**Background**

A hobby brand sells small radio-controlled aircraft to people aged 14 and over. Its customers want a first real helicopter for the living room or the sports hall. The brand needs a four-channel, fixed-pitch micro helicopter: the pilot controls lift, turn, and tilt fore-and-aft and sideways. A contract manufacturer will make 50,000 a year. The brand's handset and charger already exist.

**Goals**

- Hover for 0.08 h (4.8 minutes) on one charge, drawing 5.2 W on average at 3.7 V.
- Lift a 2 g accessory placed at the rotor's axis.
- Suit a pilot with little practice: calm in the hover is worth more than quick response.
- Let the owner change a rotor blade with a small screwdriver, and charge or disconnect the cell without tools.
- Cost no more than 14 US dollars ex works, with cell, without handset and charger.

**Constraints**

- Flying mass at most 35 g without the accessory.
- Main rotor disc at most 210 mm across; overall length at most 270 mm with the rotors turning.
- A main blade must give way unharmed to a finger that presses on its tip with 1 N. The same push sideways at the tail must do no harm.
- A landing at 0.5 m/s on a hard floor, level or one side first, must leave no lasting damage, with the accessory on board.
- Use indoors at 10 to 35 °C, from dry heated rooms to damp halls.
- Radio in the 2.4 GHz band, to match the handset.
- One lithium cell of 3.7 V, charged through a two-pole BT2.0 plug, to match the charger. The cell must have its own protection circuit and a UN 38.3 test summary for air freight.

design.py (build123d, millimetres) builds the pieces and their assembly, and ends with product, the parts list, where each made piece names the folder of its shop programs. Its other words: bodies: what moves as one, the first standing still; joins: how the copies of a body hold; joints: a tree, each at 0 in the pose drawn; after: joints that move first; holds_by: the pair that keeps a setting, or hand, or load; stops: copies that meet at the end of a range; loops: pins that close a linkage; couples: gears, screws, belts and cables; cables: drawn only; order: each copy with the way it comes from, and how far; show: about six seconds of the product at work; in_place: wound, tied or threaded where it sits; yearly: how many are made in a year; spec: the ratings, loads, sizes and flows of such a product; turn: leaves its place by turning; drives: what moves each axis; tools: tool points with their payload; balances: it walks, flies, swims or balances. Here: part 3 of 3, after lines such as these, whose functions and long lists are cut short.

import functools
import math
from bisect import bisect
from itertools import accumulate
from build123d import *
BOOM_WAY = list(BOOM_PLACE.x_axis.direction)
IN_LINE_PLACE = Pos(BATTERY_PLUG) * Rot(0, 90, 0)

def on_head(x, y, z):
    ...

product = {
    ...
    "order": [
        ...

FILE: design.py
        {"group": "main motor", "steps": [  # its capacitor and its lead are soldered on at the bench
            {"put": ["Main motor-1", "Main motor shaft-1"]},
            {"put": ["Pinion-1"], "from": [0, 0, -1], "travel": 6},  # pressed on at the motor's maker, with the shaft's rear end on an anvil, before the brush cap is closed
            {"put": ["Motor capacitor-1"], "from": [1, 0, 0], "travel": 6}]},
        {"put": ["@main motor"], "from": [0, 0, 1], "travel": 28},
        {"put": ["Swash guide-1"], "from": [0, 0, 1], "travel": 6},
        {"put": ["Screw-7"], "from": [0, 1, 0], "travel": 16},
        {"put": ["Servo-2", "Servo output-2"], "from": [0, -1, 0], "travel": 16},
        {"put": ["Screw-3", "Screw-4"], "from": [0, -1, 0], "travel": 12},
        {"put": ["Servo-1", "Servo output-1"], "from": [0, 1, 0], "travel": 20},
        {"put": ["Screw-1", "Screw-2"], "from": [0, 1, 0], "travel": 12},
        {"group": "yoke", "steps": [
            {"put": ["Yoke-1"]},
            {"put": ["Flybar frame-1"], "from": [0, 0, -1], "travel": 6},
            {"put": ["Flybar-1"], "from": on_head(0, -1, 0), "travel": 40},
            {"put": ["Set screw-2", "Set screw-3"], "from": [0, 0, 1], "travel": 5},
            {"put": ["Paddle-1"], "from": on_head(0, 1, 0), "travel": 10},
            {"put": ["Paddle-2"], "from": on_head(0, -1, 0), "travel": 10}]},
        {"group": "swash ring", "steps": [{"put": ["Swash ring-1"]}, {"put": ["Centre ball-1"], "from": [0, 0, 1], "travel": 4}]},
        {"group": "swashplate", "steps": [{"put": ["Swashplate-1"]}, {"put": ["Swash bearing outer ring-1", "Swash bearing inner ring-1"], "from": [0, 0, 1], "travel": 8}]},
        {"group": "head", "steps": [  # built on the mast, which carries each part as it is fitted
            {"put": ["Hub-1"]},
            *[{"put": [f"Head bearing outer ring-{k}", f"Head bearing inner ring-{k}"], "path": [on_head(-way * 2, 0, 0), [0, 0, 6]]} for k, way in ((1, 1), (2, -1))],
            {"put": ["Mast-1"], "from": [0, 0, -1], "travel": 14},
            {"put": ["Cross pin-2"], "from": on_head(1, 0, 0), "travel": 8},
            {"put": ["@yoke"], "from": [0, 0, 1], "travel": 8},
            {"put": ["Yoke pin-1"], "from": on_head(1, 0, 0), "travel": 16},
            {"put": ["@swash ring"], "from": [0, 0, -1], "travel": 40},
            *[{"put": [f"Head link-{k}"], "path": [on_head(way * 1.1, 0, 0), [0, 0, -3], on_head(way * 6, 0, 0)]} for k, way in ((1, 1), (2, -1))],
            {"put": ["@swashplate"], "from": [0, 0, -1], "travel": 40},
            {"put": ["Collar-1"], "from": [0, 0, -1], "travel": 28}]},
        {"put": ["@head"], "from": [0, 0, 1], "travel": 44},
        {"put": ["Main gear-1"], "from": [0, 0, -1], "travel": 12},
        {"put": ["Cross pin-1"], "from": on_head(-1, 0, 0), "travel": 12},
        {"put": ["Accessory clip-1"], "from": [0, 0, -1], "travel": 8},
        {"put": ["Set screw-1"], "from": [0, -1, 0], "travel": 6},
        {"put": ["Servo horn-1"], "from": [0, 1, 0], "travel": 8},
        {"put": ["Servo horn-2"], "from": [0, -1, 0], "travel": 8},
        {"put": ["Horn screw-1"], "from": [0, 1, 0], "travel": 8},
        {"put": ["Horn screw-2"], "from": [0, -1, 0], "travel": 8},
        {"put": ["Rod end-1"], "from": [-1, 1, 0], "travel": 4},
        {"put": ["Rod end-2"], "from": [-1, -1, 0], "travel": 4},
        {"put": ["Short pushrod-1", "Long pushrod-1"], "in_place": "threaded"},  # each is hooked into its horn, and its rod end is screwed along it until the swashplate is level
        {"group": "tail", "steps": [
            {"put": ["Tail mount-1"]},
            {"put": ["Tail motor-1", "Tail motor shaft-1"], "from": [0, -1, 0], "travel": 18},
            {"put": ["Tail propeller-1"], "from": [0, -1, 0], "travel": 6},
            {"put": ["Boom-1"], "from": BOOM_WAY, "travel": 10}]},
        {"put": ["@tail"], "from": [-v for v in BOOM_WAY], "travel": 14},  # a finished unit with its plug on: its wires enter the socket sideways, by the slit
        {"group": "board", "steps": [
            {"put": ["Board-1"]},
            {"put": ["Motor socket-1", "Servo socket-1"], "from": [0, -1, 0], "travel": 4},
            {"put": ["Motor socket-2", "Servo socket-2", "Aerial-1"], "from": [0, 1, 0], "travel": 4}]},
        {"put": ["@board"], "from": [0, -1, 0], "travel": 12},  # its battery lead goes through the frame's window, socket first, and slides forward into the grip
        {"put": ["Screw-5", "Screw-6"], "from": [0, -1, 0], "travel": 10},
        {"put": ["Motor plug-1", "Servo plug-1"], "from": [0, -1, 0], "travel": 6},
        {"put": ["Motor plug-2", "Servo plug-2"], "from": [0, 1, 0], "travel": 6},
        {"put": ["Right skid-1"], "from": [0, -1, 0], "travel": 8},
        {"put": ["Left skid-1"], "from": [0, 1, 0], "travel": 8},
        {"put": ["Cell-1"], "from": [1, 0, 0], "travel": 32},
        {"put": ["Rubber band-1"], "in_place": "wound"},  # stretched from one peg under the cell to the other
        {"group": "canopy", "steps": [{"put": ["Canopy-1"]}, {"put": ["Window-1"], "from": [-1, 0, 0], "travel": 75}]},
        {"put": ["@canopy"], "from": [1, 0, 0], "travel": 65},
        {"put": ["Lead tie-1"], "from": [0, -1, 0], "travel": 4},  # this and the battery plug come on the cell's lead
        {"put": ["Battery plug-1"], "from": [0, -1, 0], "travel": 6},
        {"put": ["Battery socket-1"], "from": list(-IN_LINE_PLACE.z_axis.direction), "travel": 4},
        {"put": ["Blade-1"], "from": on_head(1, 0, 0), "travel": 6},
        {"put": ["Blade-2"], "from": on_head(-1, 0, 0), "travel": 6},
        {"put": ["Blade screw-1", "Blade screw-2"], "from": [0, 0, 1], "travel": 8},
    ],
    "show": [
        {"move": {"main rotor": turned, "tail rotor": 6 * turned, "left servo": left, "right servo": right, "feathering": feather, "swash tilt.turn": 0}, "seconds": seconds, "steady": True}
        for turned, left, right, feather, seconds in ((0, 16, 16, 0, 0.6), (0, -16, -16, 8, 0.8), (0, 16, -16, -8, 0.6), (0, -16, 16, 0, 0.6), (90, 0, 0, 0, 0.6), (720, 0, 0, 0, 1.4), (1440, 10, 10, 0, 1.4))
    ],
    # The rotor hovers near 2600 rpm on 4.8 mN m and lifts 0.57 N at 3600 rpm; 1.4 A in all gives five minutes from the cell.
    # The load on a blade is that of a finger which folds it back; the air's drag is under 0.1 N.
    "spec": {"grams": 31, "volts": 3.7, "watts": 5.2, "run_hours": 0.08, "loads": [{"joint": f"{name} lag", "newtons": 1} for name in ("front", "rear")]},
}
